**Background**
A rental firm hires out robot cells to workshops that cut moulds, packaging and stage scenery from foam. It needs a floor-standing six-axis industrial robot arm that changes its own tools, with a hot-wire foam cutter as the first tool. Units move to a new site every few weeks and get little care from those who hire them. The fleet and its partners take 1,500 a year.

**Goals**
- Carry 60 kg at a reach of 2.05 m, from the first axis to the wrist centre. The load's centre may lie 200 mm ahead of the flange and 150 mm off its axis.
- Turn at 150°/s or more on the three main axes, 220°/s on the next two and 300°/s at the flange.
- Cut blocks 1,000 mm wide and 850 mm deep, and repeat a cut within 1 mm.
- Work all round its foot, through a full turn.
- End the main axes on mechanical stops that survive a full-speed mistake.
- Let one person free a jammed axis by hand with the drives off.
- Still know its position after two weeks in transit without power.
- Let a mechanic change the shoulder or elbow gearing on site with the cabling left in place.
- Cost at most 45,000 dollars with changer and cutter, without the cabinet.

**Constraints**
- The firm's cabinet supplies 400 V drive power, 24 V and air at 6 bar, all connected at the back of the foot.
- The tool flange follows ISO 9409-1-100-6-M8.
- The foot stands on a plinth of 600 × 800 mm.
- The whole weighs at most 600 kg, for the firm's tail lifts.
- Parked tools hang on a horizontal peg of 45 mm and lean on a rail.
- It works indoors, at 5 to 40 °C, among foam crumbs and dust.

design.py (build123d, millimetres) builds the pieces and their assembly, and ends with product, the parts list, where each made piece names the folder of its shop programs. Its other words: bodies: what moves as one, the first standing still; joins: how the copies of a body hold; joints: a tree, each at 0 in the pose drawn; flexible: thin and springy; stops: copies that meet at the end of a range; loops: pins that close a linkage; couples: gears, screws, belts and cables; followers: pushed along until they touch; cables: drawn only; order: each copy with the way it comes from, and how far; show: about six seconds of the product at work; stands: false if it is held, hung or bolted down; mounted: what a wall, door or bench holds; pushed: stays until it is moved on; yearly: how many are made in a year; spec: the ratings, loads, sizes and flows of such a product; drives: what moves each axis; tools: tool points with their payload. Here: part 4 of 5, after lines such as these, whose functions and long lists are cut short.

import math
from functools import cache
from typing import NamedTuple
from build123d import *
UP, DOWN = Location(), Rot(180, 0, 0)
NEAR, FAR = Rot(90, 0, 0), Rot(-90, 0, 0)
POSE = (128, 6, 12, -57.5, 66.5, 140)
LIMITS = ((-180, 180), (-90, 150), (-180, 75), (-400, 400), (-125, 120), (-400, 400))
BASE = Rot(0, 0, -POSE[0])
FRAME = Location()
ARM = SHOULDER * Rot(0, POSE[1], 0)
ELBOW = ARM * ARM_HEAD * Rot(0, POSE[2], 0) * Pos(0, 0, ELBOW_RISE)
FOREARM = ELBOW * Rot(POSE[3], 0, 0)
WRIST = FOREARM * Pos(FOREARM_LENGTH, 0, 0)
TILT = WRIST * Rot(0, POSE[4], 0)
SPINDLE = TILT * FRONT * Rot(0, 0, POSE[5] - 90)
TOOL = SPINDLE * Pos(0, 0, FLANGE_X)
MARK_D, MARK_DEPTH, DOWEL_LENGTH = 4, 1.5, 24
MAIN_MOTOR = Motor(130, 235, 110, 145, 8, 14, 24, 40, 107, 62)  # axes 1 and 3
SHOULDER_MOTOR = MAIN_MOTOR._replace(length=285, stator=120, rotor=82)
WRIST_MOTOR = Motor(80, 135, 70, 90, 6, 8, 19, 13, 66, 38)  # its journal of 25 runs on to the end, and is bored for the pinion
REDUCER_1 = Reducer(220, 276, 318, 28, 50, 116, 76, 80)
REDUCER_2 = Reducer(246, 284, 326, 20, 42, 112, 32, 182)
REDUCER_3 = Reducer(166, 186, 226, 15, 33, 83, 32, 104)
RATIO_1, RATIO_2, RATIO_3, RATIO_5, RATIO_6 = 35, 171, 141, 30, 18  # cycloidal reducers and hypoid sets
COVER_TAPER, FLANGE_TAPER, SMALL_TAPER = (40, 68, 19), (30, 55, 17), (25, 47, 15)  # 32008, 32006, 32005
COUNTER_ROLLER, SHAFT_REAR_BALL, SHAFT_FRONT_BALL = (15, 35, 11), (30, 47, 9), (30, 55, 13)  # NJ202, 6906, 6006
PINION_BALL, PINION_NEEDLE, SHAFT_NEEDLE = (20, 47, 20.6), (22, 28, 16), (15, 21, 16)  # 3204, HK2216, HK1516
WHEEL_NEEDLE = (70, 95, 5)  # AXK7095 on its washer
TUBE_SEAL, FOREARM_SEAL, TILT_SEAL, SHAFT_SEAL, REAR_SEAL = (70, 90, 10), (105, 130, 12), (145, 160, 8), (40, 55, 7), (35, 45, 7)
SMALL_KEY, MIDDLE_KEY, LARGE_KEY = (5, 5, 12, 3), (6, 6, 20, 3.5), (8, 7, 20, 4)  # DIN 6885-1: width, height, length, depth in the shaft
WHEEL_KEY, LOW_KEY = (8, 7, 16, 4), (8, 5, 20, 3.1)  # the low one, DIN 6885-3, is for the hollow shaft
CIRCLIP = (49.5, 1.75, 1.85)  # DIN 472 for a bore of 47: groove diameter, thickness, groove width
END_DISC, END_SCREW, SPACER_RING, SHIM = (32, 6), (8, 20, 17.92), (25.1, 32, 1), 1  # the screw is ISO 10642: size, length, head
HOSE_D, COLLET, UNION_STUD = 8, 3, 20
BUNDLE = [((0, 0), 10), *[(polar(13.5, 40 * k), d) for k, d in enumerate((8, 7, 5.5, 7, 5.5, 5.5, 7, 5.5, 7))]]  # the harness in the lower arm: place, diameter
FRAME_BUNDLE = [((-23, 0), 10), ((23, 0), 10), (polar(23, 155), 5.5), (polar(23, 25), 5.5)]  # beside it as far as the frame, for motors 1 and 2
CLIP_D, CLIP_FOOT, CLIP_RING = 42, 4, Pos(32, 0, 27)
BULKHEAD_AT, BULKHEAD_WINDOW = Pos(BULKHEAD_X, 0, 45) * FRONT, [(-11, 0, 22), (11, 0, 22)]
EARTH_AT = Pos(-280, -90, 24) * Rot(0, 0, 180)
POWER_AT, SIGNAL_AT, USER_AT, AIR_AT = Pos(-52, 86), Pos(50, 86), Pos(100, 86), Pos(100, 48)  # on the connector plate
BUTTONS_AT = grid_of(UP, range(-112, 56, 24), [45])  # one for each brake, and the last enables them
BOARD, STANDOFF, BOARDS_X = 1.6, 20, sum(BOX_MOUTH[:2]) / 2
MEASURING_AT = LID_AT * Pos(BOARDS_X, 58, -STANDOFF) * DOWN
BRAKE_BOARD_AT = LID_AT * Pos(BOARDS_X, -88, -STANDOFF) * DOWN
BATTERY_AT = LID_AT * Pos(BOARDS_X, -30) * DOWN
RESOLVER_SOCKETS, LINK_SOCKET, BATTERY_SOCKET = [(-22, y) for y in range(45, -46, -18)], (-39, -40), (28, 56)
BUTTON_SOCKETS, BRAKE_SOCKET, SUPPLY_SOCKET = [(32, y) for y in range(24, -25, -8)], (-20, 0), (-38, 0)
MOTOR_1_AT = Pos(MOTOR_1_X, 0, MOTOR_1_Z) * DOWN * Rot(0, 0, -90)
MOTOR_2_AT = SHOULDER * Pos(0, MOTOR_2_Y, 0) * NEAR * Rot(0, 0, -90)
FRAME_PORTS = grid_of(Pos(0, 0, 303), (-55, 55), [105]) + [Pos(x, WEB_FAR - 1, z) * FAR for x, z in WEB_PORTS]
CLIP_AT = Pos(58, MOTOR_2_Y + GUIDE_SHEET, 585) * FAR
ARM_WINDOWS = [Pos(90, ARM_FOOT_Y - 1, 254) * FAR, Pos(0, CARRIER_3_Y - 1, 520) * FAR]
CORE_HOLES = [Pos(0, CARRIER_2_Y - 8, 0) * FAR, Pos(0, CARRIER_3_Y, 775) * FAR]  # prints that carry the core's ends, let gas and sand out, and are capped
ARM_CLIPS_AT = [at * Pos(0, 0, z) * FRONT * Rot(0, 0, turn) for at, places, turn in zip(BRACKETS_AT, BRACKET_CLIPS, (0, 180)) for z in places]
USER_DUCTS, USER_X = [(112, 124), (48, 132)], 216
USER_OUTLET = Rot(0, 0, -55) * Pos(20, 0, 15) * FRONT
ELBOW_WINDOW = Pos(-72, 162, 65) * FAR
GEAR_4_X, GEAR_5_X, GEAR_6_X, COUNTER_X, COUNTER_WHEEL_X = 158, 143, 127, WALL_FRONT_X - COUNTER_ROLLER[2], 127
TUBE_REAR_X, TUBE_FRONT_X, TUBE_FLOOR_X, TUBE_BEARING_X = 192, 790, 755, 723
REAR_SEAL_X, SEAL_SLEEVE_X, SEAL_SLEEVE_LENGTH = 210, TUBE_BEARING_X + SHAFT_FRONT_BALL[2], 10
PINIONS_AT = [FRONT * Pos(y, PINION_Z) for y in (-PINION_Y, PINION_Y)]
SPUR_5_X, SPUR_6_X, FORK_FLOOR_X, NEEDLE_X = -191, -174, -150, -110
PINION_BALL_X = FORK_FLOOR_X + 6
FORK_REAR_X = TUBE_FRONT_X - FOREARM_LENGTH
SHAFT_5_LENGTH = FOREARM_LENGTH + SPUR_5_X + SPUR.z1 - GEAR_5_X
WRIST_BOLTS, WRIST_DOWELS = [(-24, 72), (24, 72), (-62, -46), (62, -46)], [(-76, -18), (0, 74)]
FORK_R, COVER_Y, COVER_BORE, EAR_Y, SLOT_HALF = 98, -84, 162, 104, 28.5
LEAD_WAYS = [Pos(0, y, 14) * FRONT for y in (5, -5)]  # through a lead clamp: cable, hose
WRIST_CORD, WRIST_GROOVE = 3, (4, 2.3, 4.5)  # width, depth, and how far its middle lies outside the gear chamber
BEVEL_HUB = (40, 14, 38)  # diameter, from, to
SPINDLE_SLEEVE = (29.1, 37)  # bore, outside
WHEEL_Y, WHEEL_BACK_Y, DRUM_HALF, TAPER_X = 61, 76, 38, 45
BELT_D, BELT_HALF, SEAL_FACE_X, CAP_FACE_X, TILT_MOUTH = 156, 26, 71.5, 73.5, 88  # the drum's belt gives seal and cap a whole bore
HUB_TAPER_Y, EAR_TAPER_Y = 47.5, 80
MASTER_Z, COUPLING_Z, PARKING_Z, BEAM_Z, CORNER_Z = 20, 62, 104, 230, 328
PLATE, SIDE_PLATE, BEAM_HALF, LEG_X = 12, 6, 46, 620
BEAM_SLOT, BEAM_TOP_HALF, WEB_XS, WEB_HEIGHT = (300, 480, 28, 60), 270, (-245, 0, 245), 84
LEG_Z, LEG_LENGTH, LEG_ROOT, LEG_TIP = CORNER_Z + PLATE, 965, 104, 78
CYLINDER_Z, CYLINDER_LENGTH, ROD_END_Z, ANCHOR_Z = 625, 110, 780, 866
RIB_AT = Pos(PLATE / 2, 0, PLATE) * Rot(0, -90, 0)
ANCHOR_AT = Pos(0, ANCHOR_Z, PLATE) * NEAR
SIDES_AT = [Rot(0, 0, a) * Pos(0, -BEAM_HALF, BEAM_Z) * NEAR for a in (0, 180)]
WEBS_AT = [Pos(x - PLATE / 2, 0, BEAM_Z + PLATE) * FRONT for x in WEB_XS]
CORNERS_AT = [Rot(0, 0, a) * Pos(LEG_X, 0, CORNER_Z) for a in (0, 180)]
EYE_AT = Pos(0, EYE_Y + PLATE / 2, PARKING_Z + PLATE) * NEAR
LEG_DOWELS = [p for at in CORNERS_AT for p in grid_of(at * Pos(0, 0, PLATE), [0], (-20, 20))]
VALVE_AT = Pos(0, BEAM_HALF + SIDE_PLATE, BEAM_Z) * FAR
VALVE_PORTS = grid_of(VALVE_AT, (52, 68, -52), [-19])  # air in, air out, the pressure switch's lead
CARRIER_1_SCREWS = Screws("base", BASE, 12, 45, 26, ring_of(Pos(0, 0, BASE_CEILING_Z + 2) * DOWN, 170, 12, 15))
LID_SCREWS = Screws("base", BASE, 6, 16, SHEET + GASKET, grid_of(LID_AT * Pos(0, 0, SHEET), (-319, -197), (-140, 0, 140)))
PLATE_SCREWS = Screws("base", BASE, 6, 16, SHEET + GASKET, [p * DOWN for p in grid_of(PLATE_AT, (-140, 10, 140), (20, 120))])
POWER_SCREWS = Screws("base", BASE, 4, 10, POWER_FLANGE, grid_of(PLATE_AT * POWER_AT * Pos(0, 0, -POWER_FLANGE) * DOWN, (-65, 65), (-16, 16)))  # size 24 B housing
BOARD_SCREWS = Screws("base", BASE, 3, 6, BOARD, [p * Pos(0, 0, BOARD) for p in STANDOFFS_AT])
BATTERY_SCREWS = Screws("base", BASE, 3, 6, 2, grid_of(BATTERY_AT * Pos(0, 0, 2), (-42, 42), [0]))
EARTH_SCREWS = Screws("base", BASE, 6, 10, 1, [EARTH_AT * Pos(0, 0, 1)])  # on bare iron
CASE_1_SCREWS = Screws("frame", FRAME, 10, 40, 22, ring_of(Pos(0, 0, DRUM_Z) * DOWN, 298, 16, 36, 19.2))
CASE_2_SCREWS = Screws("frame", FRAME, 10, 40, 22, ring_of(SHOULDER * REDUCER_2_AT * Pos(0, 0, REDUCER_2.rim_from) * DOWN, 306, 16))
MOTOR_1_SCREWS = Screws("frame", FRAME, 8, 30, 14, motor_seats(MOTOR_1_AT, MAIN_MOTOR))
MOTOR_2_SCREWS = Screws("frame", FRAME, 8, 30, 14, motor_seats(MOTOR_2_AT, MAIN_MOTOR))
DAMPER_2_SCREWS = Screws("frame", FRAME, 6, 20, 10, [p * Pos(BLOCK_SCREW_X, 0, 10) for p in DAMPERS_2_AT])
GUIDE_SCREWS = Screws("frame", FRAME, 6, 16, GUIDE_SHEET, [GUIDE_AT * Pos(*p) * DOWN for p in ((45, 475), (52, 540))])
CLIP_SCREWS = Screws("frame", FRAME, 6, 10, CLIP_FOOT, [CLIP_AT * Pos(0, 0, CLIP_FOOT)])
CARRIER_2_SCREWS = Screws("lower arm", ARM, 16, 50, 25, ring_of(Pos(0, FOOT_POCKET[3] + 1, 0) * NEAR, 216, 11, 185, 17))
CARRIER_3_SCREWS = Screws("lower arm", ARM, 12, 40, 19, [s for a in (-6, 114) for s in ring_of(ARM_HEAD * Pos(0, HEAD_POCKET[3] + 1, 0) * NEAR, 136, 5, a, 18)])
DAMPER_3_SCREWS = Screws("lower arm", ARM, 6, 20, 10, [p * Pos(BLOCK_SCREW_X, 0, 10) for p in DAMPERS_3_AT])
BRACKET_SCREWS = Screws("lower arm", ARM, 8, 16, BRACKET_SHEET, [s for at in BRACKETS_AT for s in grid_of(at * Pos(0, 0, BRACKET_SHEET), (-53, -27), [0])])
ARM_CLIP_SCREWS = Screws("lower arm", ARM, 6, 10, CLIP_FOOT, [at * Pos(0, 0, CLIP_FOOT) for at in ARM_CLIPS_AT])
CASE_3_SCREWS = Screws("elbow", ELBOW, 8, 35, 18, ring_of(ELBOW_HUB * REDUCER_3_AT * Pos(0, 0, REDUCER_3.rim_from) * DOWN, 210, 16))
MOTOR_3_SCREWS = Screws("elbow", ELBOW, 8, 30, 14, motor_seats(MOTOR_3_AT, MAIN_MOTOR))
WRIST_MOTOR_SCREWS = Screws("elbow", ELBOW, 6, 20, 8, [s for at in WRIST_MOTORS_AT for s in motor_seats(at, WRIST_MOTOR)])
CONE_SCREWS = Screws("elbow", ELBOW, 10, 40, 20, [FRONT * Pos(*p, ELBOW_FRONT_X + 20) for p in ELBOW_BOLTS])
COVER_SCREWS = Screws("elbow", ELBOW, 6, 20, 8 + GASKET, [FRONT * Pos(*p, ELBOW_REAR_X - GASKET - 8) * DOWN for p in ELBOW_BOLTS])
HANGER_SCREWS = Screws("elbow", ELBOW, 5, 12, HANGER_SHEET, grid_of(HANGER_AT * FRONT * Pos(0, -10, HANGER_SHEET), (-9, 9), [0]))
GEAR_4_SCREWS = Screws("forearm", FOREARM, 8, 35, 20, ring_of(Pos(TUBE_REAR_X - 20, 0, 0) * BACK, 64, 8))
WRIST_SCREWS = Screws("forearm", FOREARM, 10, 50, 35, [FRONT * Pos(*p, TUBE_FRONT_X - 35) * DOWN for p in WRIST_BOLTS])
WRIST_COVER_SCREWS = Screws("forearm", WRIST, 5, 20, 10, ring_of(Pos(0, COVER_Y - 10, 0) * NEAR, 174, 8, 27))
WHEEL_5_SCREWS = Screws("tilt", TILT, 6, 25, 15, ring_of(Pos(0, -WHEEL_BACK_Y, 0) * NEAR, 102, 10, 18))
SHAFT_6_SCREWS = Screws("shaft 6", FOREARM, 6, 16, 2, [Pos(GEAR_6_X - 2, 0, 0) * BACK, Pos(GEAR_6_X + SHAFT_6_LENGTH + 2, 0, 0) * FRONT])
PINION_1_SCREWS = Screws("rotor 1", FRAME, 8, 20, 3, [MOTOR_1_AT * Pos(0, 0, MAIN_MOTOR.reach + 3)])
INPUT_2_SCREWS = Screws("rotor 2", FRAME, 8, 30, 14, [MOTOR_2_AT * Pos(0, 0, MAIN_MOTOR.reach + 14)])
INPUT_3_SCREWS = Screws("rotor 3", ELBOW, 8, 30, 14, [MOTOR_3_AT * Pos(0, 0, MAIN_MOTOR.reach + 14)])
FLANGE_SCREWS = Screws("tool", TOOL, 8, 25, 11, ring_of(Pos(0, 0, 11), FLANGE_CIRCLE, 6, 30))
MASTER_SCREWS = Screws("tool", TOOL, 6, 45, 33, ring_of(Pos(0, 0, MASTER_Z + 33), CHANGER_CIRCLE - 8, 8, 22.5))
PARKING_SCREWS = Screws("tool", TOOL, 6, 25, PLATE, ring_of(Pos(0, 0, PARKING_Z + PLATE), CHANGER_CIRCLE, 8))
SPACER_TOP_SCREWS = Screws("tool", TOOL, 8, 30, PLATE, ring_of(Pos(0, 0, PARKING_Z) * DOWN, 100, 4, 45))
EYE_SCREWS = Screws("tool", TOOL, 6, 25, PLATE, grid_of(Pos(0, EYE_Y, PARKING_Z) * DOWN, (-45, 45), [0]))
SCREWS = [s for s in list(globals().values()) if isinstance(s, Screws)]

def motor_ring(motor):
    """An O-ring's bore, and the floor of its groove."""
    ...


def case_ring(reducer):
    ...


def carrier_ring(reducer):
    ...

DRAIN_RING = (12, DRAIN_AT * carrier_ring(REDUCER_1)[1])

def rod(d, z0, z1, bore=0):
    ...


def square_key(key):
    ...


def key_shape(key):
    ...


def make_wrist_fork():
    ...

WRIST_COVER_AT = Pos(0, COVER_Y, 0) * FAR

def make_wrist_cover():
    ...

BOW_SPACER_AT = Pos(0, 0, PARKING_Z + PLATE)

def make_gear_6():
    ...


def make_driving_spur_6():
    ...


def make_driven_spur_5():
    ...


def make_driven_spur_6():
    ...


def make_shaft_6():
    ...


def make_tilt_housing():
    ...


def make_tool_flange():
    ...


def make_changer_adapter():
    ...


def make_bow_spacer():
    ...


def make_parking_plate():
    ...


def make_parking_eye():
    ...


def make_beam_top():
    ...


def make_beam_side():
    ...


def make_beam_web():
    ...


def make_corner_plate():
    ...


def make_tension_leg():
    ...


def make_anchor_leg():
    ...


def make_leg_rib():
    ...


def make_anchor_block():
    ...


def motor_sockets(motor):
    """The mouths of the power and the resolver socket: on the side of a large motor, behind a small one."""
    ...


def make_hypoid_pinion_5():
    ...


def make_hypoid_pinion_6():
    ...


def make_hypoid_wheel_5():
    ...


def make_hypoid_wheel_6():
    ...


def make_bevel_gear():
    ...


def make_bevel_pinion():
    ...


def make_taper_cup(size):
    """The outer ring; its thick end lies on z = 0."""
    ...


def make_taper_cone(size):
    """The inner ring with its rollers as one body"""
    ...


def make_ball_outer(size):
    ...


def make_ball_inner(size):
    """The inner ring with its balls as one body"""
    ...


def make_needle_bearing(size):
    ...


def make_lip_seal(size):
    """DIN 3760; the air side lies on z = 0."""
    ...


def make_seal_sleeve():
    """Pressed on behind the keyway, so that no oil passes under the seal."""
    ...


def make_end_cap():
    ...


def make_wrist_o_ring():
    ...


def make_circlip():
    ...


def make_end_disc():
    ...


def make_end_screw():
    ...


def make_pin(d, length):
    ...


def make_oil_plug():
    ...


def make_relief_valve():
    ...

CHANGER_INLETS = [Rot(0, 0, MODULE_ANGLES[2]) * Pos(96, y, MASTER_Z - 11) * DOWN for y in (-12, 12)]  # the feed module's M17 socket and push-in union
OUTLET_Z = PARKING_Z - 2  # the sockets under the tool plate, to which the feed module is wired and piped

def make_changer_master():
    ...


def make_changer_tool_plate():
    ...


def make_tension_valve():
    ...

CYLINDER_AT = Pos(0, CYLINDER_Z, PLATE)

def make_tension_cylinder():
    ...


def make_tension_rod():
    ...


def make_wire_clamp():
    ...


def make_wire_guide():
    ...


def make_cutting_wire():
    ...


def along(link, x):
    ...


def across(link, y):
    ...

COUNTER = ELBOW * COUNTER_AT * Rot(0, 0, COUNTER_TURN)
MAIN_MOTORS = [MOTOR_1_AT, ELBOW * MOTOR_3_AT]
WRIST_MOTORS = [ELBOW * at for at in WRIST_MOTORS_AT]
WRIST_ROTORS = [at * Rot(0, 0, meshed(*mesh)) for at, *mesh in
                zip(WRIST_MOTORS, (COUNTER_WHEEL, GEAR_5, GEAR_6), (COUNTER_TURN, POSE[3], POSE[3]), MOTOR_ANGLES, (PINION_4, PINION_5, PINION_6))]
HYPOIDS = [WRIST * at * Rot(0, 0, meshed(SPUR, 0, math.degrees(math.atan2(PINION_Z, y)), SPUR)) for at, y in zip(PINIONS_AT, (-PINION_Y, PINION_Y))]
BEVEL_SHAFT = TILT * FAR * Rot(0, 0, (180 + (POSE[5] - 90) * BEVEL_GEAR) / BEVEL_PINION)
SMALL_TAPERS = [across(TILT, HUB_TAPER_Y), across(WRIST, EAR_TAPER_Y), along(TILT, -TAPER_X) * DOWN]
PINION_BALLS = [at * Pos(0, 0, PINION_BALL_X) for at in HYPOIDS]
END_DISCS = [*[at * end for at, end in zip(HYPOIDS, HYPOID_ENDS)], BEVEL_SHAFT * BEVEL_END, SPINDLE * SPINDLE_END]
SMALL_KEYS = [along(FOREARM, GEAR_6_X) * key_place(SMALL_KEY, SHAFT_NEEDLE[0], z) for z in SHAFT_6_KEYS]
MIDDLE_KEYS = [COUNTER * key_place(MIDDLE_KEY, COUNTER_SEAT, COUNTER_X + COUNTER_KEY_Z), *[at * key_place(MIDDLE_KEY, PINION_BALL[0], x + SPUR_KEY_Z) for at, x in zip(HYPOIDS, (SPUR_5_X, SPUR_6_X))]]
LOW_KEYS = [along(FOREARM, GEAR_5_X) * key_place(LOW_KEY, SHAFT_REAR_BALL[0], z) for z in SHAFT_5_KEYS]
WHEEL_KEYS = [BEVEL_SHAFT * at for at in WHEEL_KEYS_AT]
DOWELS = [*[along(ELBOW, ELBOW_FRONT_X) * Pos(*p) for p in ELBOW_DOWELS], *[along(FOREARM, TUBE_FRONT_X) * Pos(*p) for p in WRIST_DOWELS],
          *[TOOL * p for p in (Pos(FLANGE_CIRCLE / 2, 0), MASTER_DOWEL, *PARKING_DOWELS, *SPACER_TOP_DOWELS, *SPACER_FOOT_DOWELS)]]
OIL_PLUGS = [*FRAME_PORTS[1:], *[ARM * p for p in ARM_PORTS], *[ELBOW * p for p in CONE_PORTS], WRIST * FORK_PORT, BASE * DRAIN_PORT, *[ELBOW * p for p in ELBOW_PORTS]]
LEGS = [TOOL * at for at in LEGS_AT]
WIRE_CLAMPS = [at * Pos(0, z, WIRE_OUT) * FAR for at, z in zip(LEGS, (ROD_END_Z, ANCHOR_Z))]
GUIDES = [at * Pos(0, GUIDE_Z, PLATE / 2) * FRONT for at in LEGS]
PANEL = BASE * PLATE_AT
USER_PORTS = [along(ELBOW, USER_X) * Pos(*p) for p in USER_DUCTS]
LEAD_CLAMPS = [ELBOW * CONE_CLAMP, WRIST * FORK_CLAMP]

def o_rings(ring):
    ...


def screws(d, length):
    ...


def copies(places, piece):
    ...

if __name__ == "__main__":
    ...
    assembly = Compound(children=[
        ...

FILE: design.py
        along(FOREARM, TUBE_BEARING_X) * make_ball_inner(SHAFT_FRONT_BALL),  # Bearing 6006 inner-1
        *copies([along(FOREARM, SEAL_SLEEVE_X + 1), along(TILT, SEAL_FACE_X) * DOWN], make_lip_seal(SHAFT_SEAL)),  # Shaft seal
        along(FOREARM, SEAL_SLEEVE_X) * make_seal_sleeve(),  # Seal sleeve-1
        along(FOREARM, REAR_SEAL_X) * DOWN * make_lip_seal(REAR_SEAL),  # Rear seal-1
        along(FOREARM, GEAR_6_X) * make_shaft_6(),  # Shaft 6-1
        along(FOREARM, GEAR_6_X) * make_gear_6(),  # Gear 6-1
        along(WRIST, SPUR_6_X) * make_driving_spur_6(),  # Driving spur 6-1
        *copies([along(FOREARM, GEAR_5_X + x) for x in (0, SHAFT_5_LENGTH - SHAFT_NEEDLE[2])], make_needle_bearing(SHAFT_NEEDLE)),  # Bearing HK1516
        *copies([along(FOREARM, GEAR_5_X + x) for x in (-2, SHAFT_5_LENGTH + 0.1)], rod(38, 0, 1.9, 15.1)),  # Thrust washer
        WRIST * make_wrist_fork(),  # Wrist fork-1
        along(WRIST, FORK_REAR_X + WRIST_GROOVE[1] / 2) * make_wrist_o_ring(),  # Wrist O-ring-1
        WRIST * WRIST_COVER_AT * make_wrist_cover(),  # Wrist cover-1
        across(WRIST, -WHEEL_BACK_Y - SHIM) * rod(50, 0, SHIM, 40.1),  # Shim 40-1
        across(WRIST, WHEEL_BACK_Y - WHEEL_NEEDLE[2]) * rod(WHEEL_NEEDLE[1], 0, WHEEL_NEEDLE[2], WHEEL_NEEDLE[0]),  # Bearing AXK7095-1
        *copies([WRIST * at * Pos(0, 0, PINION_BALL_X - CIRCLIP[1]) for at in PINIONS_AT], make_circlip()),  # Bore circlip
        HYPOIDS[0] * make_hypoid_pinion_5(),  # Hypoid pinion 5-1
        HYPOIDS[1] * make_hypoid_pinion_6(),  # Hypoid pinion 6-1
        HYPOIDS[0] * Pos(0, 0, SPUR_5_X) * make_driven_spur_5(),  # Driven spur 5-1
        HYPOIDS[1] * Pos(0, 0, SPUR_6_X) * make_driven_spur_6(),  # Driven spur 6-1
        *copies(PINION_BALLS, make_ball_outer(PINION_BALL)),  # Bearing 3204 outer
        *copies(PINION_BALLS, make_ball_inner(PINION_BALL)),  # Bearing 3204 inner
        *copies([at * Pos(0, 0, NEEDLE_X) for at in HYPOIDS], make_needle_bearing(PINION_NEEDLE)),  # Bearing HK2216
        TILT * FAR * make_tilt_housing(),  # Tilt housing-1
        *copies([WRIST * way * Pos(0, 0, 29) for way in (FAR, NEAR)], make_lip_seal(TILT_SEAL)),  # Tilt seal
        TILT * FAR * make_hypoid_wheel_5(),  # Hypoid wheel 5-1
        across(TILT, COVER_TAPER[2] - WHEEL_BACK_Y) * DOWN * make_taper_cup(COVER_TAPER),  # Bearing 32008 outer-1
        across(TILT, COVER_TAPER[2] - WHEEL_BACK_Y) * DOWN * make_taper_cone(COVER_TAPER),  # Bearing 32008 inner-1
        BEVEL_SHAFT * make_hypoid_wheel_6(),  # Hypoid wheel 6-1
        BEVEL_SHAFT * make_bevel_pinion(),  # Bevel pinion-1
        SPINDLE * DOWN * make_bevel_gear(),  # Bevel gear-1
        *copies(SMALL_TAPERS, make_taper_cup(SMALL_TAPER)),  # Bearing 32005 outer
        *copies(SMALL_TAPERS, make_taper_cone(SMALL_TAPER)),  # Bearing 32005 inner
        along(TILT, TAPER_X) * make_taper_cup(FLANGE_TAPER),  # Bearing 32006 outer-1
        along(TILT, TAPER_X) * make_taper_cone(FLANGE_TAPER),  # Bearing 32006 inner-1
        *copies([across(TILT, y) * DOWN for y in (EAR_TAPER_Y, HUB_TAPER_Y)], rod(SPACER_RING[1], 0, SPACER_RING[2], SPACER_RING[0])),  # Spacer ring
        *copies([at * Pos(0, 0, PINION_BALL[2]) for at in PINION_BALLS], rod(28, 0, SHIM, 20.1)),  # Shim 20
        along(TILT, -BEVEL_HUB[1]) * rod(SPINDLE_SLEEVE[1], 0, TAPER_X + BEVEL_HUB[1], SPINDLE_SLEEVE[0]),  # Spindle sleeve-1
        along(TILT, -TAPER_X) * rod(SPACER_RING[1], 0, TAPER_X - BEVEL_HUB[2], SPACER_RING[0]),  # Spindle spacer-1
        *copies(END_DISCS, make_end_disc()),  # End disc
        *copies([at * Pos(0, 0, END_DISC[1]) for at in END_DISCS], make_end_screw()),  # End screw
        *copies([along(TILT, 10 - CAP_FACE_X) * DOWN, across(WRIST, EAR_Y - 10.5), *[ARM * p * Pos(0, 0, -10) for p in CORE_HOLES]], make_end_cap()),  # End cap
        SPINDLE * make_tool_flange(),  # Tool flange-1
        *copies(SMALL_KEYS, key_shape(SMALL_KEY)),  # Key 5x5
        *copies(MIDDLE_KEYS, key_shape(MIDDLE_KEY)),  # Key 6x6
        *copies(LOW_KEYS, key_shape(LOW_KEY)),  # Key 8x5
        *copies(WHEEL_KEYS, square_key(WHEEL_KEY)),  # Key 8x7
        *copies([FOREARM * p for p in SHAFT_6_SCREWS.seats], rod(25, -2, 0, 6.4)),  # Washer M6
        PINION_1_SCREWS.seats[0] * rod(30, -3, 0, 8.4),  # Washer M8-1
        *o_rings(motor_ring(WRIST_MOTOR)),  # O-ring 72
        *o_rings(motor_ring(MAIN_MOTOR)),  # O-ring 112
        *o_rings(DRAIN_RING),  # O-ring 12
        *o_rings(carrier_ring(REDUCER_1)),  # O-ring 80
        *o_rings(carrier_ring(REDUCER_2)),  # O-ring 182
        *o_rings(carrier_ring(REDUCER_3)),  # O-ring 104
        *o_rings(case_ring(REDUCER_1)),  # O-ring 278
        *o_rings(case_ring(REDUCER_2)),  # O-ring 286
        *o_rings(case_ring(REDUCER_3)),  # O-ring 188
        *copies([p * Pos(0, 0, -DOWEL_LENGTH / 2) for p in DOWELS], make_pin(8, DOWEL_LENGTH)),  # Dowel
        *copies([TOOL * p * Pos(0, 0, -DOWEL_LENGTH / 2) for p in LEG_DOWELS], make_pin(6, DOWEL_LENGTH)),  # Leg dowel
        *copies(OIL_PLUGS, make_oil_plug()),  # Oil plug
        FRAME_PORTS[0] * make_relief_valve(),  # Relief valve-1
        TOOL * make_changer_adapter(),  # Changer adapter-1
        TOOL * make_changer_master(),  # Changer master-1
        TOOL * make_changer_tool_plate(),  # Changer tool plate-1
        TOOL * Pos(0, 0, PARKING_Z) * make_parking_plate(),  # Parking plate-1
        TOOL * EYE_AT * make_parking_eye(),  # Parking eye-1
        TOOL * BOW_SPACER_AT * make_bow_spacer(),  # Bow spacer-1
        TOOL * Pos(0, 0, BEAM_Z) * make_beam_top(),  # Beam top-1
        *copies([TOOL * p for p in SIDES_AT], make_beam_side()),  # Beam side
        *copies([TOOL * p for p in WEBS_AT], make_beam_web()),  # Beam web
        *copies([TOOL * p for p in CORNERS_AT], make_corner_plate()),  # Corner plate
        LEGS[0] * make_tension_leg(),  # Tension leg-1
        LEGS[1] * make_anchor_leg(),  # Anchor leg-1
        *copies([p * RIB_AT for p in LEGS], make_leg_rib()),  # Leg rib
        LEGS[1] * ANCHOR_AT * make_anchor_block(),  # Anchor block-1
        TOOL * VALVE_AT * make_tension_valve(),  # Tension regulator-1
        LEGS[0] * CYLINDER_AT * make_tension_cylinder(),  # Tension cylinder-1
        WIRE_CLAMPS[0] * make_tension_rod(),  # Tension rod-1
        *copies(WIRE_CLAMPS, make_wire_clamp()),  # Wire clamp
        *copies(GUIDES, make_wire_guide()),  # Wire guide
        *copies([p * Pos(0, 0, -16) for p in GUIDES], make_pin(6, 40)),  # Guide pin
        TOOL * Pos(0, 0, LEG_Z) * make_cutting_wire(),  # Cutting wire-1
        *screws(3, 6),  # Screw M3x6
        *screws(4, 10),  # Screw M4x10
        *screws(5, 12),  # Screw M5x12
        *screws(5, 16),  # Screw M5x16
        *screws(5, 20),  # Screw M5x20
        *screws(6, 10),  # Screw M6x10
        *screws(6, 16),  # Screw M6x16
        *screws(6, 20),  # Screw M6x20
        *screws(6, 25),  # Screw M6x25
        *screws(6, 45),  # Screw M6x45
        *screws(8, 16),  # Screw M8x16
        *screws(8, 20),  # Screw M8x20
        *screws(8, 25),  # Screw M8x25
        *screws(8, 30),  # Screw M8x30
        *screws(8, 35),  # Screw M8x35
        *screws(10, 40),  # Screw M10x40
        *screws(10, 50),  # Screw M10x50
        *screws(12, 40),  # Screw M12x40
        *screws(12, 45),  # Screw M12x45
        *screws(16, 50),  # Screw M16x50
    ])


# ---------------------------------------------------------------- the product

def point(place, *p):
    return list((place * Pos(*p) if p else place).position)


def way(place, *v):
    return list((place * Pos(*(v or (0, 0, 1)))).position - place.position)


def numbered(name, *numbers):
    return [f"{name}-{n}" for n in numbers]


def one_each(*names):
    return [f"{name}-1" for name in names]


def screw_names(screws):
    before = sum(len(s.seats) for s in SCREWS[:[id(s) for s in SCREWS].index(id(screws))] if (s.d, s.length) == (screws.d, screws.length))
    return [f"Screw M{screws.d}x{screws.length}-{before + k + 1}" for k in range(len(screws.seats))]


def motor(size, n, parts=("case", "stator", "rotor", "balls", "brake", "resolver", "seal")):
    return [f"{size} motor {part}-{n}" for part in parts]


def bearing(code, n=1):
    return [f"Bearing {code} {part}-{n}" for part in ("outer", "inner")]


def shaft_end(n):
    return [f"End disc-{n}", f"End screw-{n}"]


def female(holes):
    return [{"male": False, "d": h.d, "pitch": h.pitch, "from": point(h.place), "to": point(h.place, 0, 0, -h.thread)} for h in holes if h.thread]


def male(d, pitch, start, end):
    return [{"male": True, "d": d, "pitch": pitch, "from": [0, 0, start], "to": [0, 0, end]}]


def made(material, finish, *names, **more):
    return {name: {"folder": name.lower().replace(" ", "_"), "material": material, "finish": finish, **more} for name in names}


def bought(name, material, finish, grams=None, threads=None):
    return {"bought": name, "material": material, "finish": finish, **({"grams": grams} if grams else {}), **({"threads": threads} if threads else {})}

def motor_pieces(size, name, grams, threads=None):
    parts = (("case", "aluminium", BLUE), ("stator", "electrical steel and copper", "copper"), ("rotor", "steel", "steel"),
             ("balls", "bearing steel", "brass"), ("brake", "steel", "blackened steel"), ("resolver", "steel", "zinc steel"), ("seal", "rubber FKM", "black rubber"))
    return {f"{size} motor {part}": bought(name, material, finish, g, threads if part == "rotor" else None) for (part, material, finish), g in zip(parts, grams)}


def bearing_pieces(kind, code, size):
    return {copy[:-2]: bought(f"{kind} bearing {code}, {size[0]} x {size[1]} x {size[2]}", "bearing steel 100Cr6", "ground steel") for copy in bearing(code)}


def seal(size):
    return bought(f"rotary shaft seal {size[0]} x {size[1]} x {size[2]}, type A, nbr", "rubber NBR", "black rubber")


def put(names, place=None, travel=0, *v):
    names = [names] if isinstance(names, str) else names
    return {"put": names, **({"from": way(place, *v), "travel": travel} if travel else {})}


def drive_in(*sets):
    """One step for each direction in which a set's screws go in."""
    steps = {}
    for s in sets:
        for name, seat in zip(screw_names(s), s.seats):
            steps.setdefault((id(s), *[round(v, 3) + 0 for v in way(s.link * seat)]), put([], s.link * seat, 260))["put"].append(name)
    return list(steps.values())


def each(name, places, numbers, travel=40):
    return [put(f"{name}-{n}", place, travel) for n, place in zip(numbers, places)]


def group(name, steps, place, travel, *v):
    return [{"group": name, "steps": steps}, put("@" + name, place, travel, *v)]


def hinge(name, on, place, moves=None, **more):
    return {"name": name, "type": "hinge", "on": on, "moves": moves or name, "at": point(place), "axis": way(place), **more}


def axis(n, on, moves, place, coupled=False):
    held = {"after": {f"axis {k}": 0 for k in range(1, len(POSE) + 1) if k != n}} if coupled else {}
    return hinge(f"axis {n}", on, place, moves, range=[limit - POSE[n - 1] for limit in LIMITS[n - 1]], **held)


def couple(follows, drive, ratio, follower, driver, **more):
    return {"follows": follows, "drive": drive, "ratio": ratio, "between": one_each(follower, driver), **more}


def keyed(wheel, shaft, place, key):
    return {"between": [wheel, shaft], "at": point(place, 0, 0, key[3]), "axis": way(place, 1, 0, 0)}


def drive(n, size, copy, rated, peak, speed, turns_with=None):
    return {"joint": f"axis {n}", "by": motor(size, copy, ("stator", "rotor")), "rated": rated, "peak": peak, "speed": speed, "brake": True, **({"with": turns_with} if turns_with else {})}


def via(body, link, at, toward):
    return [body, point(link, *at), way(link, *Vector(toward).normalized())]


def out_of(body, place, z=0):
    return via(body, place, (0, 0, z), (0, 0, 1))


def into(body, place, z=0):
    return via(body, place, (0, 0, z), (0, 0, -1))


def cable(d, *through, finish="black rubber"):
    return {"d": d, "finish": finish, "through": list(through)}


X, Y, Z, MINUS_X, MINUS_Y, MINUS_Z = (1, 0, 0), (0, 1, 0), (0, 0, 1), (-1, 0, 0), (0, -1, 0), (0, 0, -1)
SHEATH = "#2439b4 plastic"
# The middle of the harness: body, link, place, heading, and the way across it
HARNESS = [
    ("base", BASE, point(BULKHEAD_AT, 0, 0, -4), X, Y), ("base", BASE, point(BULKHEAD_AT, 0, 0, 114), X, Y), ("base", BASE, (0, 0, 124), Z, Y),
    ("frame", FRAME, (0, 0, 312), Z, X), ("frame", FRAME, (0, 54, 366), Y, X),
    ("frame", FRAME, (22, 108, 440), (0.5, 0, 1), X), ("frame", FRAME, point(CLIP_AT * CLIP_RING), Z, X),
    ("frame", FRAME, (175, 120, 715), (1, 0.4, 0.1), MINUS_Z), ("frame", FRAME, (268, 215, 700), (0.1, 1, 0), MINUS_Z), ("lower arm", ARM, (0, 330, 265), (-0.2, 0, 1), Y),
    ("lower arm", ARM, point(ARM_CLIPS_AT[0] * CLIP_RING), MINUS_Y, MINUS_X), ("lower arm", ARM, (112, -20, 288), MINUS_Y, MINUS_X),
    ("lower arm", ARM * ARM_WINDOWS[0], (0, 0, 4), MINUS_Z, MINUS_X), ("lower arm", ARM * ARM_WINDOWS[0], (0, 0, -14), MINUS_Z, MINUS_X),
    ("lower arm", ARM, (65, -178, 320), (-0.5, -0.1, 1), MINUS_X), ("lower arm", ARM, (0, -204, 476), (0, -0.2, 1), MINUS_X), ("lower arm", ARM * ARM_WINDOWS[1], (0, 0, 2), Z, MINUS_X),
    *[("lower arm", ARM, point(at * CLIP_RING), Y, MINUS_X) for at in ARM_CLIPS_AT[1:]], ("lower arm", ARM, (-10, 300, 600), (0, 0.2, 1), MINUS_X), ("lower arm", ARM, (-30, 315, 760), (-0.2, 0, 1), MINUS_X),
    ("elbow", ELBOW, (-70, 310, -150), (-0.2, -0.1, 1), MINUS_X), ("elbow", ELBOW, (-80, 255, -15), (0.05, -0.3, 1), MINUS_X),
    ("elbow", ELBOW * ELBOW_WINDOW, (0, 0, 4), MINUS_Z, MINUS_X), ("elbow", ELBOW * ELBOW_WINDOW, (0, 0, -13), MINUS_Z, MINUS_X),
]
BRANCH = 5  # where the cables of motors 1 and 2 leave it
POWER_SLOTS = [at for at, _ in FRAME_BUNDLE[:2] + [BUNDLE[k] for k in (0, 9, 7, 4)]]
RESOLVER_SLOTS = [at for at, _ in FRAME_BUNDLE[2:] + [BUNDLE[k] for k in (8, 6, 5, 3)]]
AIR_SLOT, USER_SLOT = BUNDLE[1][0], BUNDLE[2][0]


def harness(slot, stations=None):
    planes = [(body, link * Plane(at, Vector(heading).cross(Vector(side)).cross(Vector(heading)), heading).location) for body, link, at, heading, side in HARNESS[:stations]]
    return [out_of(body, place * Pos(*slot)) for body, place in planes]


def to_motor(n, body, socket, k):
    """The last stretch: over the frame's roof and up behind motor 1, or along the loop of axis 3 to motor 3."""
    x = socket.position.X
    ways = {0: [via(body, FRAME, (-85, 89 - 9 * k, 314), (-1, 0.2, -0.1)), via(body, FRAME, (x, 146, 400), Z), via(body, FRAME, (x, 146, 483), Z)],
            2: [via(body, ELBOW, (-32 - 16 * k, 237, 38 - 14 * k), (1, -0.4, 0)), into(body, socket, 65)]}
    return [*ways.get(n, []), into(body, socket)]


def motor_cables(n, body, at, size):
    power, resolver = (to_motor(n, body, at * socket, k) for k, socket in enumerate(motor_sockets(size)))
    stations = BRANCH if body == "frame" else -2 if size is MAIN_MOTOR else None
    return [cable(10 if size.square > 100 else 7, out_of("base", PANEL * POWER_AT * Pos(13 * n - 20, 0), 16), *harness(POWER_SLOTS[n], stations), *power, finish=SHEATH),
            cable(5.5, out_of("base", BASE * MEASURING_AT * Pos(*RESOLVER_SOCKETS[n]), BOARD), *harness(RESOLVER_SLOTS[n], stations), *resolver, finish=SHEATH)]


def down_the_leg(side, y):
    """Through the beam's web and corner plate, and along the leg's rib."""
    end = TOOL * Rot(0, 0, side)
    return [via("tool", end, (WEB_XS[2], y, BEAM_Z + 36), X), via("tool", end, (LEG_X - 40, y, BEAM_Z + 36), X), via("tool", end, (LEG_X + 20, y, CORNER_Z), Z), via("tool", end, (LEG_X + 20, y, LEG_Z + 520), Z)]


def heater_lead(side, clamp):
    end = TOOL * Rot(0, 0, side)
    return cable(3.5, via("tool", end, (20, -4, OUTLET_Z), Z), via("tool", end, (20, -4, BEAM_Z + PLATE), Z), via("tool", end, (46, -8, BEAM_Z + 36), X), *down_the_leg(side, -18),
                 via("tool", end, (LEG_X + 20, -28, LEG_Z + 610), Z), via("tool", clamp, (-28, 0, 6), Z), via("tool", clamp, (-5, 0, 28), X), finish=SHEATH)


def dress_lead(d, n):
    """From the upper arm to the changer's feed module, on the far side: two self-retracting spirals, anchored in the clamps on cone and fork.
    The first stretches from 0.5 to 1.0 m, of which 400 degrees of axis 4 take 0.8; the second from 0.45 to 1.8 m, of which axis 5 and 400 degrees of axis 6 take 1.6.
    They are drawn without their coils"""
    cone, fork = (at * LEAD_WAYS[n] for at in LEAD_CLAMPS)
    return cable(d, out_of("elbow", USER_PORTS[n] * USER_OUTLET), via("elbow", ELBOW, (240, 150 - 22 * n, 15), (0.15, -0.1, -1)), out_of("elbow", cone, -8), out_of("elbow", cone, 8),
                 out_of("forearm", fork, -8), out_of("forearm", fork, 8), via("forearm", WRIST, (10, 128 + 10 * n, 30), (1, 0.2, -0.7)), into("tool", TOOL * CHANGER_INLETS[n]), finish=SHEATH)


# Rails, all from the controller's cabinet:
#   400 V three-phase from six drives, through the power connector: 40 A peak for motors 1 to 3 (4 x 2.5 mm2), 10 A peak for motors 4 to 6 (4 x 0.75 mm2), earth in each cable
#   24 V 6 A for the brakes, through the power connector to the brake board and its fuse; the cabinet's brake contactor, or one of six buttons held together with the enabling button, lifts them
#   24 V 0.2 A for the measuring board, through the signal connector; without it, the 3.6 V battery pulses the resolvers and keeps counting their turns
#   24 V 7 A for the cutting wire, through the user connector, switched and fused in the cabinet; air at 6 bar for the changer and the wire's tension
# Motor n: drive n, power cable n. Brake n: output n of the brake board, the brake loom to the connector's terminals, and a pair in power cable n.
# Resolver n: input n of the measuring board, resolver cable n; the board reports by RS-485 in the link cable.
# The stop buttons are on the cabinet and its pendant: they open the drives' contactors and the brake contactor, the coils discharge into 36 V clamps, and the springs close all six brakes.
CABLES = [
    *[lead for n, unit in enumerate([("frame", MOTOR_1_AT, MAIN_MOTOR), ("frame", MOTOR_2_AT, SHOULDER_MOTOR), ("elbow", MAIN_MOTORS[1], MAIN_MOTOR), *[("elbow", at, WRIST_MOTOR) for at in WRIST_MOTORS]])
      for lead in motor_cables(n, *unit)],
    cable(7, out_of("base", PANEL * USER_AT, 10), *harness(USER_SLOT), via("elbow", ELBOW, (40, *USER_DUCTS[0]), X), out_of("elbow", USER_PORTS[0], -10), finish=SHEATH),  # user cable
    cable(HOSE_D, out_of("base", PANEL * AIR_AT, UNION_STUD + COLLET), *harness(AIR_SLOT), via("elbow", ELBOW, (-25, 85, 105), (1, -0.8, 1)), via("elbow", ELBOW, (55, *USER_DUCTS[1]), X),
          out_of("elbow", USER_PORTS[1], -10 - COLLET), finish=SHEATH),  # air hose
    cable(4, out_of("base", PANEL * POWER_AT * Pos(-48, -11), 16), via("base", BASE * EARTH_AT, (26.5, 0, 2.8), MINUS_X), finish="green plastic"),  # protective earth, 4 mm2
    cable(7, out_of("base", PANEL * SIGNAL_AT, 10), into("base", BASE * MEASURING_AT * Pos(*LINK_SOCKET), BOARD)),  # link cable
    cable(3, via("base", BASE * BATTERY_AT, (28, 0, 30), Z), via("base", BASE * BATTERY_AT, (28, -16, 48), MINUS_Y), into("base", BASE * MEASURING_AT * Pos(*BATTERY_SOCKET), BOARD)),
    *[cable(6, out_of("base", PANEL * POWER_AT * Pos(x, 0), 16), into("base", BASE * BRAKE_BOARD_AT * Pos(*socket), BOARD)) for x, socket in ((-46, SUPPLY_SOCKET), (-34, BRAKE_SOCKET))],  # brake supply and loom
    *[cable(3, out_of("base", PANEL * button, 22), into("base", BASE * BRAKE_BOARD_AT * Pos(*socket), BOARD)) for button, socket in zip(BUTTONS_AT, BUTTON_SOCKETS)],
    dress_lead(7, 0), dress_lead(8, 1), heater_lead(0, WIRE_CLAMPS[0]), heater_lead(180, WIRE_CLAMPS[1]),
    cable(4, via("tool", TOOL, (20, 3, OUTLET_Z), Z), via("tool", TOOL, (20, 3, BEAM_Z + PLATE), Z), via("tool", TOOL, (36, 12, BEAM_Z + 30), (1, 0.8, 0)),
          out_of("tool", TOOL * VALVE_PORTS[0], -SIDE_PLATE - 2), finish=SHEATH),  # air to the regulator
    cable(3, via("tool", TOOL, (-20, -3, OUTLET_Z), Z), via("tool", TOOL, (-20, -3, BEAM_Z + PLATE), Z), via("tool", TOOL, (-30, 16, BEAM_Z + 26), (-1, 1, 0)),
          out_of("tool", TOOL * VALVE_PORTS[2], -SIDE_PLATE - 2), finish=SHEATH),  # pressure switch
    cable(4, into("tool", TOOL * VALVE_PORTS[1], -SIDE_PLATE - 2), via("tool", TOOL, (100, 18, BEAM_Z + 28), X), *down_the_leg(0, 18), via("tool", LEGS[0] * CYLINDER_AT, (26, 0, 22), Y),
          via("tool", LEGS[0] * CYLINDER_AT, (39, CYLINDER_LENGTH - 31, 18), Y), via("tool", LEGS[0] * CYLINDER_AT, (20, CYLINDER_LENGTH - 12, 18), MINUS_X), finish=SHEATH),  # and on to the cylinder's rod end
]

BLUE, GEAR_STEEL = "#2439b4 paint", "case-hardening steel 16MnCr5"
FIXED = ("case", "stator", "brake", "resolver", "seal")
RV_1, RV_2, RV_3 = (f"cycloidal reducer with main bearings and seal, {text}" for text in (
    f"hollow, with centre gear, {RATIO_1} to 1, 1960 N m", f"with input gear, {RATIO_2} to 1, 3724 N m", f"with input gear, {RATIO_3} to 1, 1600 N m"))
HYPOID_5, HYPOID_6 = (f"hypoid reducer set, lapped pinion and wheel, {r} to 1" for r in (RATIO_5, RATIO_6))
CHANGER = "pneumatic ball-lock tool changer, 110 kg, with a feed module for 24 V 10 A, signals and air, and two spare modules"
CYLINDER = "air cylinder, square body, bore 20, stroke 50, low friction"

BODIES = {
    "base": ["Base-1"],
    "stop pin": ["Stop pin-1"],
    "frame": [*one_each("Frame", "Reducer 1 case", "Reducer 2 case", "Tube seal", "Calibration pin", "Harness guide", "Harness clip", "Relief valve"),
              *motor("Main", 1, FIXED), *motor("Shoulder", 1, FIXED), *numbered("Shoulder damper", 1, 2), *numbered("Oil plug", 1, 2, 3), *one_each("O-ring 278", "O-ring 286"), *numbered("O-ring 112", 1, 2)],
    "lower arm": [*one_each("Lower arm", "Reducer 2 carrier", "Reducer 3 carrier", "O-ring 182", "O-ring 104", "Shoulder bracket", "Elbow bracket"), *numbered("Harness clip", 2, 3, 4),
                  *numbered("Damper", 1, 2), *numbered("End cap", 3, 4), *numbered("Cable grommet", 1, 2), *numbered("Oil plug", 4, 5)],
    "elbow": [*one_each("Elbow housing", "Reducer 3 case", "Cover gasket", "Elbow cover", "Bearing cone", "Hose hanger", "Forearm seal", "Bearing 32918 outer", "Bearing 32916 outer"),
              *motor("Main", 2, FIXED), *[part for n in (1, 2, 3) for part in motor("Wrist", n, FIXED)], *one_each("Bearing NJ202 outer", "Bearing BK1816"),
              *numbered("Dowel", 1, 2), *numbered("Oil plug", 6, 7, 10, 11), "Lead clamp-1",
              "Cable grommet-3", *one_each("Angled connector", "Air elbow", "O-ring 188"), "O-ring 112-3", *numbered("O-ring 72", 1, 2, 3)],
    "forearm": [*one_each("Forearm tube", "Gear 4", "Bearing 32918 inner", "Bearing 32916 inner", "Bearing 6906 outer", "Bearing 6006 outer", "Shaft seal", "Rear seal", "Wrist fork", "Wrist O-ring", "Wrist cover",
                          "Shim 80", "Shim 40", "Bearing AXK7095", "Bearing 32008 inner"), *numbered("Bore circlip", 1, 2), "End cap-2",
                *numbered("Bearing 3204 outer", 1, 2), *numbered("Bearing HK2216", 1, 2), *numbered("Tilt seal", 1, 2), *numbered("Dowel", 3, 4), "Bearing 32005 outer-2", "Oil plug-8", "Lead clamp-2"],
    "tilt": [*one_each("Tilt housing", "Hypoid wheel 5", "Bearing 32008 outer", "Bearing 32006 outer", "End cap"), *numbered("Bearing 32005 outer", 1, 3), "Shaft seal-2"],
    "tool": [*one_each("Tool flange", "Bevel gear", "Bearing 32006 inner", "Changer adapter", "Changer master", "Changer tool plate", "Parking plate", "Parking eye", "Bow spacer", "Beam top",
                       "Tension leg", "Anchor leg", "Anchor block", "Tension regulator", "Tension cylinder", "Tension rod", "Cutting wire"),
             *[copy for name in ("Beam side", "Corner plate", "Leg rib", "Wire clamp", "Wire guide", "Guide pin") for copy in numbered(name, 1, 2)], *numbered("Beam web", 1, 2, 3),
             "Bearing 32005 inner-3", "Spindle sleeve-1", "Spindle spacer-1", *shaft_end(4), *numbered("Dowel", *range(5, 13)), *numbered("Leg dowel", 1, 2, 3, 4)],
    "centre gear": ["Centre gear-1"],
    "rotor 1": one_each("Main motor rotor", "Main motor balls", "Pinion 1", "Washer M8"),
    "rotor 2": one_each("Shoulder motor rotor", "Shoulder motor balls", "Input gear 2"),
    "rotor 3": ["Main motor rotor-2", "Main motor balls-2", "Input gear 3-1"],
    "countershaft": one_each("Countershaft", "Counter wheel", "Key 6x6", "Bearing NJ202 inner"),
    "rotor 4": one_each("Wrist motor rotor", "Wrist motor balls", "Pinion 4", "Spring pin"),
    "hypoid 5": [*one_each("Hypoid pinion 5", "Driven spur 5", "Bearing 3204 inner"), "Key 6x6-2", "Shim 20-1", *shaft_end(1)],
    "shaft 5": [*one_each("Shaft 5", "Driving spur 5", "Bearing 6906 inner", "Bearing 6006 inner", "Seal sleeve"), *numbered("Key 8x5", 1, 2), *numbered("Bearing HK1516", 1, 2)],
    "gear 5": ["Gear 5-1"],
    "rotor 5": ["Wrist motor rotor-2", "Wrist motor balls-2", "Pinion 5-1", "Spring pin-2"],
    "bevel shaft": ["Bevel pinion-1", *numbered("Key 8x7", 1, 2), *numbered("Spacer ring", 1, 2), *numbered("Bearing 32005 inner", 1, 2), *shaft_end(3)],
    "wheel 6": ["Hypoid wheel 6-1"],
    "hypoid 6": [*one_each("Hypoid pinion 6", "Driven spur 6"), "Bearing 3204 inner-2", "Key 6x6-3", "Shim 20-2", *shaft_end(2)],
    "shaft 6": [*one_each("Shaft 6", "Driving spur 6"), *numbered("Key 5x5", 1, 2), *numbered("Washer M6", 1, 2), *numbered("Thrust washer", 1, 2)],
    "gear 6": ["Gear 6-1"],
    "rotor 6": ["Wrist motor rotor-3", "Wrist motor balls-3", "Pinion 6-1", "Spring pin-3"],
}

PRESSED = {
    "Base-1": one_each("Cable tube", "Base grommet", "Stop pivot"),
    "Cable tube-1": ["Tube bush-1"],
    "Frame-1": ["Tube seal-1"],
    "Lower arm-1": [*numbered("Cable grommet", 1, 2), *numbered("End cap", 3, 4)],
    "Elbow housing-1": ["Cable grommet-3", "Bearing NJ202 outer-1", "Dowel-1", "Dowel-2"],
    "Bearing cone-1": one_each("Bearing BK1816", "Bearing 32918 outer", "Bearing 32916 outer", "Forearm seal"),
    "Countershaft-1": one_each("Counter wheel", "Bearing NJ202 inner"),
    "Forearm tube-1": [*one_each("Bearing 32918 inner", "Bearing 32916 inner", "Bearing 6906 outer", "Bearing 6006 outer", "Shaft seal", "Rear seal"), "Dowel-3", "Dowel-4"],
    "Shaft 5-1": [*one_each("Driving spur 5", "Bearing 6906 inner", "Bearing 6006 inner", "Seal sleeve"), *numbered("Bearing HK1516", 1, 2)],
    "Wrist fork-1": [*numbered("Bearing 3204 outer", 1, 2), *numbered("Bearing HK2216", 1, 2), *numbered("Tilt seal", 1, 2), "Bearing 32005 outer-2", "End cap-2"],
    "Wrist cover-1": ["Bearing 32008 inner-1"],
    "Hypoid pinion 5-1": ["Bearing 3204 inner-1"],
    "Hypoid pinion 6-1": ["Bearing 3204 inner-2"],
    "Hypoid wheel 5-1": ["Bearing 32008 outer-1"],
    "Tilt housing-1": ["Bearing 32006 outer-1", *numbered("Bearing 32005 outer", 1, 3), "Shaft seal-2", "End cap-1"],
    "Bevel pinion-1": numbered("Bearing 32005 inner", 1, 2),
    "Tool flange-1": ["Bearing 32006 inner-1", "Bearing 32005 inner-3", "Dowel-5"],
    **{f"Pinion {n + 3}-1": [f"Spring pin-{n}"] for n in (1, 2, 3)},
    "Changer master-1": ["Dowel-6"],
    "Changer tool plate-1": numbered("Dowel", 7, 8),
    "Bow spacer-1": numbered("Dowel", 9, 10, 11, 12),
    "Tension leg-1": numbered("Leg dowel", 1, 2),
    "Anchor leg-1": numbered("Leg dowel", 3, 4),
    "Guide pin-1": ["Tension leg-1"],
    "Guide pin-2": ["Anchor leg-1"],
}


def wrist_motor_steps(n):
    at = WRIST_ROTORS[n - 1]
    return group(f"motor {n + 3}", [put(motor("Wrist", n)), put(f"O-ring 72-{n}", at, 30), put(f"Pinion {n + 3}-1", at, 40), put(f"Spring pin-{n}", at, 60, *X)], at, 300, *MINUS_Z)


def hypoid_steps(n):
    at = HYPOIDS[n - 1] * DOWN
    return [put(f"Bearing HK2216-{n}", at, 90), *group(f"pinion shaft {n + 4}", [put(f"Hypoid pinion {n + 4}-1"), put(f"Shim 20-{n}", at, 75), put(bearing("3204", n), at, 70)], at, 170),
            put(f"Bore circlip-{n}", at, 60)]


def end_steps(n, travel=40):
    return [put(name, END_DISCS[n - 1], travel) for name in shaft_end(n)]


def driven_spur_steps(n):
    at = HYPOIDS[n - 1] * DOWN
    return [{"put": [f"Key 6x6-{n + 1}"], "path": [way(at, 5, 0, 0), way(at, 0, 0, 60)]}, put(f"Driven spur {n + 4}-1", at, 60), *end_steps(n)]


def leg_steps(n, leg, fittings):
    at = LEGS[n - 1]
    return group(leg.lower(), [put(f"{leg}-1"), put(f"Leg rib-{n}", at, 20), *fittings, put(f"Wire clamp-{n}", at, 230, *Y), put(f"Wire guide-{n}", at, 60), put(f"Guide pin-{n}", at, 80, *X),
                               put(numbered("Leg dowel", 2 * n - 1, 2 * n), at, 20, *MINUS_Y)], TOOL, 30)


ORDER = [
    put("Base-1"), put("Cable tube-1", UP, 70), put("Earth terminal-1", UP, 180), *drive_in(EARTH_SCREWS), {"put": ["Base grommet-1"], "path": [way(BASE, -40, 0, 0), [0, 0, 180]]},
    put("Stop pin-1", UP, 130), put("Stop pivot-1", BASE, 230, *MINUS_X), put("Oil plug-9", OIL_PLUGS[8], 200),
    put("Lid gasket-1", UP, 130),
    *group("lid", [put("Base lid-1"), put(numbered("Standoff", *range(1, 9)), DOWN, 10), put("Battery pack-1", DOWN, 30), *drive_in(BATTERY_SCREWS),
                   put(one_each("Measuring board", "Brake board"), DOWN, 20), *drive_in(BOARD_SCREWS)], UP, 170), *drive_in(LID_SCREWS),
    *group("frame", [put("Frame-1"), put("Tube seal-1", DOWN, 130),
                     *group("reducer 1", [put(one_each("Reducer 1 case", "Reducer 1 carrier", "Centre gear")), put("O-ring 278-1", UP, 100)], DOWN, 120), *drive_in(CASE_1_SCREWS),
                     put(one_each("O-ring 80", "O-ring 12"), DOWN, 10), put("Calibration pin-1", DOWN, 90)], UP, 180),
    *drive_in(CARRIER_1_SCREWS), {"put": ["Tube bush-1"], "path": [[0, 0, 30], [0, 200, 0]]},
    *group("motor 1", [put(motor("Main", 1)), put("O-ring 112-1", DOWN, 50), put("Pinion 1-1", DOWN, 40), put("Washer M8-1", DOWN, 40), *drive_in(PINION_1_SCREWS)], UP, 430), *drive_in(MOTOR_1_SCREWS),
    *group("reducer 2", [put(one_each("Reducer 2 case", "Reducer 2 carrier")), put("O-ring 286-1", FAR, 80), put("O-ring 182-1", NEAR, 10)], NEAR, 190), *drive_in(CASE_2_SCREWS),
    put("Relief valve-1", UP, 400), *each("Oil plug", OIL_PLUGS, (1, 2, 3), 400),
    *group("motor 2", [put(motor("Shoulder", 1)), put("O-ring 112-2", NEAR, 50), put("Input gear 2-1", NEAR, 40), *drive_in(INPUT_2_SCREWS)], FAR, 290), *drive_in(MOTOR_2_SCREWS),
    put(numbered("Shoulder damper", 1, 2), NEAR, 200), *drive_in(DAMPER_2_SCREWS),
    put("Harness guide-1", FAR, 300), *drive_in(GUIDE_SCREWS), put("Harness clip-1", FAR, 300), *drive_in(CLIP_SCREWS),
    *group("lower arm", [put("Lower arm-1"), put([*numbered("Damper", 1, 2), *numbered("End cap", 3, 4), *numbered("Cable grommet", 1, 2)], FAR, 110), *drive_in(DAMPER_3_SCREWS)],
           NEAR, 190), *drive_in(CARRIER_2_SCREWS),
    put(numbered("Oil plug", 4, 5), NEAR, 90),
    *group("elbow", [put("Elbow housing-1"), *group("reducer 3", [put(one_each("Reducer 3 case", "Reducer 3 carrier")), put("O-ring 188-1", FAR, 60), put("O-ring 104-1", NEAR, 10)], NEAR, 80),
                     *drive_in(CASE_3_SCREWS), put("Cable grommet-3", FAR, 20), *each("Oil plug", OIL_PLUGS[9:], (10, 11), 180)], FAR, 520), *drive_in(CARRIER_3_SCREWS),
    *group("motor 3", [put(motor("Main", 2)), put("O-ring 112-3", NEAR, 50), put("Input gear 3-1", NEAR, 40), *drive_in(INPUT_3_SCREWS)], FAR, 330), *drive_in(MOTOR_3_SCREWS),
    put(numbered("Dowel", 1, 2), ELBOW, 50, *X),
    put("Bearing NJ202 outer-1", COUNTER, 70),
    *group("countershaft", [put("Countershaft-1"), put("Key 6x6-1", MIDDLE_KEYS[0], 10), put("Counter wheel-1", COUNTER, 55, *MINUS_Z),
                            put("Bearing NJ202 inner-1", COUNTER, 15, *MINUS_Z)], COUNTER, 110),
    *group("forearm", [
        put("Bearing cone-1"), put("Bearing BK1816-1", ELBOW, 60, *MINUS_X), put(bearing("32918"), ELBOW, 50, *X), put("Forearm seal-1", ELBOW, 20, *X), put("Forearm tube-1", ELBOW, 160, *X),
        put(bearing("32916"), ELBOW, 70, *MINUS_X), put("Rear seal-1", ELBOW, 70, *MINUS_X),
        *group("shaft 5", [put("Shaft 5-1"), put(bearing("6906"), ELBOW, 60, *MINUS_X), put("Bearing HK1516-1", ELBOW, 20, *MINUS_X), put("Bearing HK1516-2", ELBOW, 20, *X),
                           put("Key 8x5-1", LOW_KEYS[0], 20)], ELBOW, 640, *MINUS_X),
        put("Shim 80-1", ELBOW, 60, *MINUS_X), put("Gear 4-1", ELBOW, 60, *MINUS_X), *drive_in(GEAR_4_SCREWS), put("Gear 5-1", ELBOW, 55, *MINUS_X),
        put(bearing("6006"), ELBOW, 70, *X), put("Seal sleeve-1", ELBOW, 60, *X), put("Shaft seal-1", ELBOW, 60, *X),
        {"put": ["Key 8x5-2"], "path": [way(FOREARM, 0, 5, 0), way(FOREARM, 45, 0, 0)]}, put("Driving spur 5-1", ELBOW, 50, *X),
        *group("shaft 6", [put("Shaft 6-1"), put("Thrust washer-1", ELBOW, 20, *MINUS_X), put("Key 5x5-1", SMALL_KEYS[0], 20), put("Gear 6-1", ELBOW, 20, *MINUS_X)], ELBOW, 670, *MINUS_X),
        put("Thrust washer-2", ELBOW, 20, *X), {"put": ["Key 5x5-2"], "path": [way(FOREARM, 0, 5, 0), way(FOREARM, 20, 0, 0)]}, put("Driving spur 6-1", ELBOW, 20, *X),
        put("Washer M6-1", ELBOW, 10, *MINUS_X), put("Washer M6-2", ELBOW, 10, *X), *drive_in(SHAFT_6_SCREWS), put(numbered("Dowel", 3, 4), ELBOW, 40, *X)], ELBOW, 110, *X),
    *drive_in(CONE_SCREWS), put(one_each("Angled connector", "Air elbow"), ELBOW, 600, *X), *each("Oil plug", OIL_PLUGS[5:], (6, 7), 160), put("Hose hanger-1", ELBOW, 220, *MINUS_Z), *drive_in(HANGER_SCREWS),
    *group("wrist", [
        put("Wrist fork-1"), put("Bearing AXK7095-1", WRIST, 180, *MINUS_Y), put("Hypoid wheel 6-1", WRIST, 180, *MINUS_Y), put("Tilt seal-1", WRIST, 140, *MINUS_Y),
        *group("tilt housing", [put("Tilt housing-1"), put(bearing("32005", 1), TILT, 20, *Y), put("Bearing 32006 outer-1", TILT, 40, *X), put("Bearing 32005 outer-3", TILT, 40, *MINUS_X),
                                *group("bevel pinion", [put("Bevel pinion-1"), put("Spacer ring-2", TILT, 55, *Y)], TILT, 160, *MINUS_Y), *each("Key 8x7", WHEEL_KEYS, (1, 2), 70)], WRIST, 200, *MINUS_Y),
        put("Tilt seal-2", WRIST, 60, *MINUS_Y), put("Spacer ring-1", WRIST, 30, *Y), put(bearing("32005", 2), WRIST, 30, *Y), *end_steps(3), put("End cap-2", WRIST, 15, *Y),
        {"put": ["Bevel gear-1"], "path": [way(TILT, 0, -8, 0), way(TILT, 21, -27, 0), way(TILT, 0, -110, 0)]},
        # As in a wheel hub, the cone lies in its cup and the seal is pressed flush before the shaft goes through
        put("Spindle sleeve-1", TILT, 130, *X), put("Bearing 32006 inner-1", TILT, 80, *X), put("Shaft seal-2", TILT, 60, *X), put("Tool flange-1", TILT, 180, *X),
        put("Spindle spacer-1", TILT, 130, *MINUS_X), put("Bearing 32005 inner-3", TILT, 120, *MINUS_X), *end_steps(4, 130), put("End cap-1", TILT, 100, *MINUS_X),
        put("Hypoid wheel 5-1", WRIST, 40, *MINUS_Y), *drive_in(WHEEL_5_SCREWS),
        *group("wrist cover", [put("Wrist cover-1"), put("Shim 40-1", WRIST, 25, *Y), put(bearing("32008"), WRIST, 25, *Y)], WRIST, 45, *MINUS_Y), *drive_in(WRIST_COVER_SCREWS),
        *hypoid_steps(1), *hypoid_steps(2),
        *driven_spur_steps(1), *driven_spur_steps(2), put("Oil plug-8", OIL_PLUGS[7], 80), put("Wrist O-ring-1", WRIST, 40, *MINUS_X)], WRIST, 60, *X),
    *[{"put": [name], "path": [way(FOREARM, -130, 0, 0), way(FOREARM, 0, 4 * y, 4 * z)]} for name, (y, z) in zip(screw_names(WRIST_SCREWS), WRIST_BOLTS)],
    *wrist_motor_steps(1), *wrist_motor_steps(2), *wrist_motor_steps(3), *drive_in(WRIST_MOTOR_SCREWS),
    *each("Lead clamp", LEAD_CLAMPS, (1, 2), 200),
    put("Cover gasket-1", ELBOW, 40, *MINUS_X), put("Elbow cover-1", ELBOW, 40, *MINUS_X), *drive_in(COVER_SCREWS),
    put(one_each("Shoulder bracket", "Elbow bracket"), FAR, 520), *drive_in(BRACKET_SCREWS), put(numbered("Harness clip", 2, 3, 4), ARM, 300, *X), *drive_in(ARM_CLIP_SCREWS),
    put("Plate gasket-1", BASE, 40, *MINUS_X),
    *group("connector plate", [put("Connector plate-1"), put([*numbered("Brake button", *range(1, 8)), *numbered("Round connector", 1, 2), "Air union-1"], BASE, 40, *MINUS_X),
                               put([*numbered("Lock nut M12", *range(1, 8)), *numbered("Lock nut M16", 1, 2, 3)], BASE, 30, *X),
                               put("Power connector-1", BASE, 60, *MINUS_X), *drive_in(POWER_SCREWS)], BASE, 40, *MINUS_X), *drive_in(PLATE_SCREWS),
    put("Dowel-5", TOOL, 20), put("Changer adapter-1", TOOL, 20), *drive_in(FLANGE_SCREWS),
    *group("changer master", [put("Changer master-1"), put("Dowel-6", TOOL, 60, *MINUS_Z)], TOOL, 60),
    *drive_in(MASTER_SCREWS), put("Changer tool plate-1", TOOL, 30),
    put(numbered("Dowel", 7, 8), TOOL, 20),

    *group("bow", [
        put("Bow spacer-1"), put(numbered("Dowel", 9, 10), TOOL, 20, *MINUS_Z), put(numbered("Dowel", 11, 12), TOOL, 20),
        put("Parking plate-1", TOOL, 20, *MINUS_Z), *drive_in(SPACER_TOP_SCREWS), put("Parking eye-1", TOOL, 120), *drive_in(EYE_SCREWS)], TOOL, 20),
    *drive_in(PARKING_SCREWS),
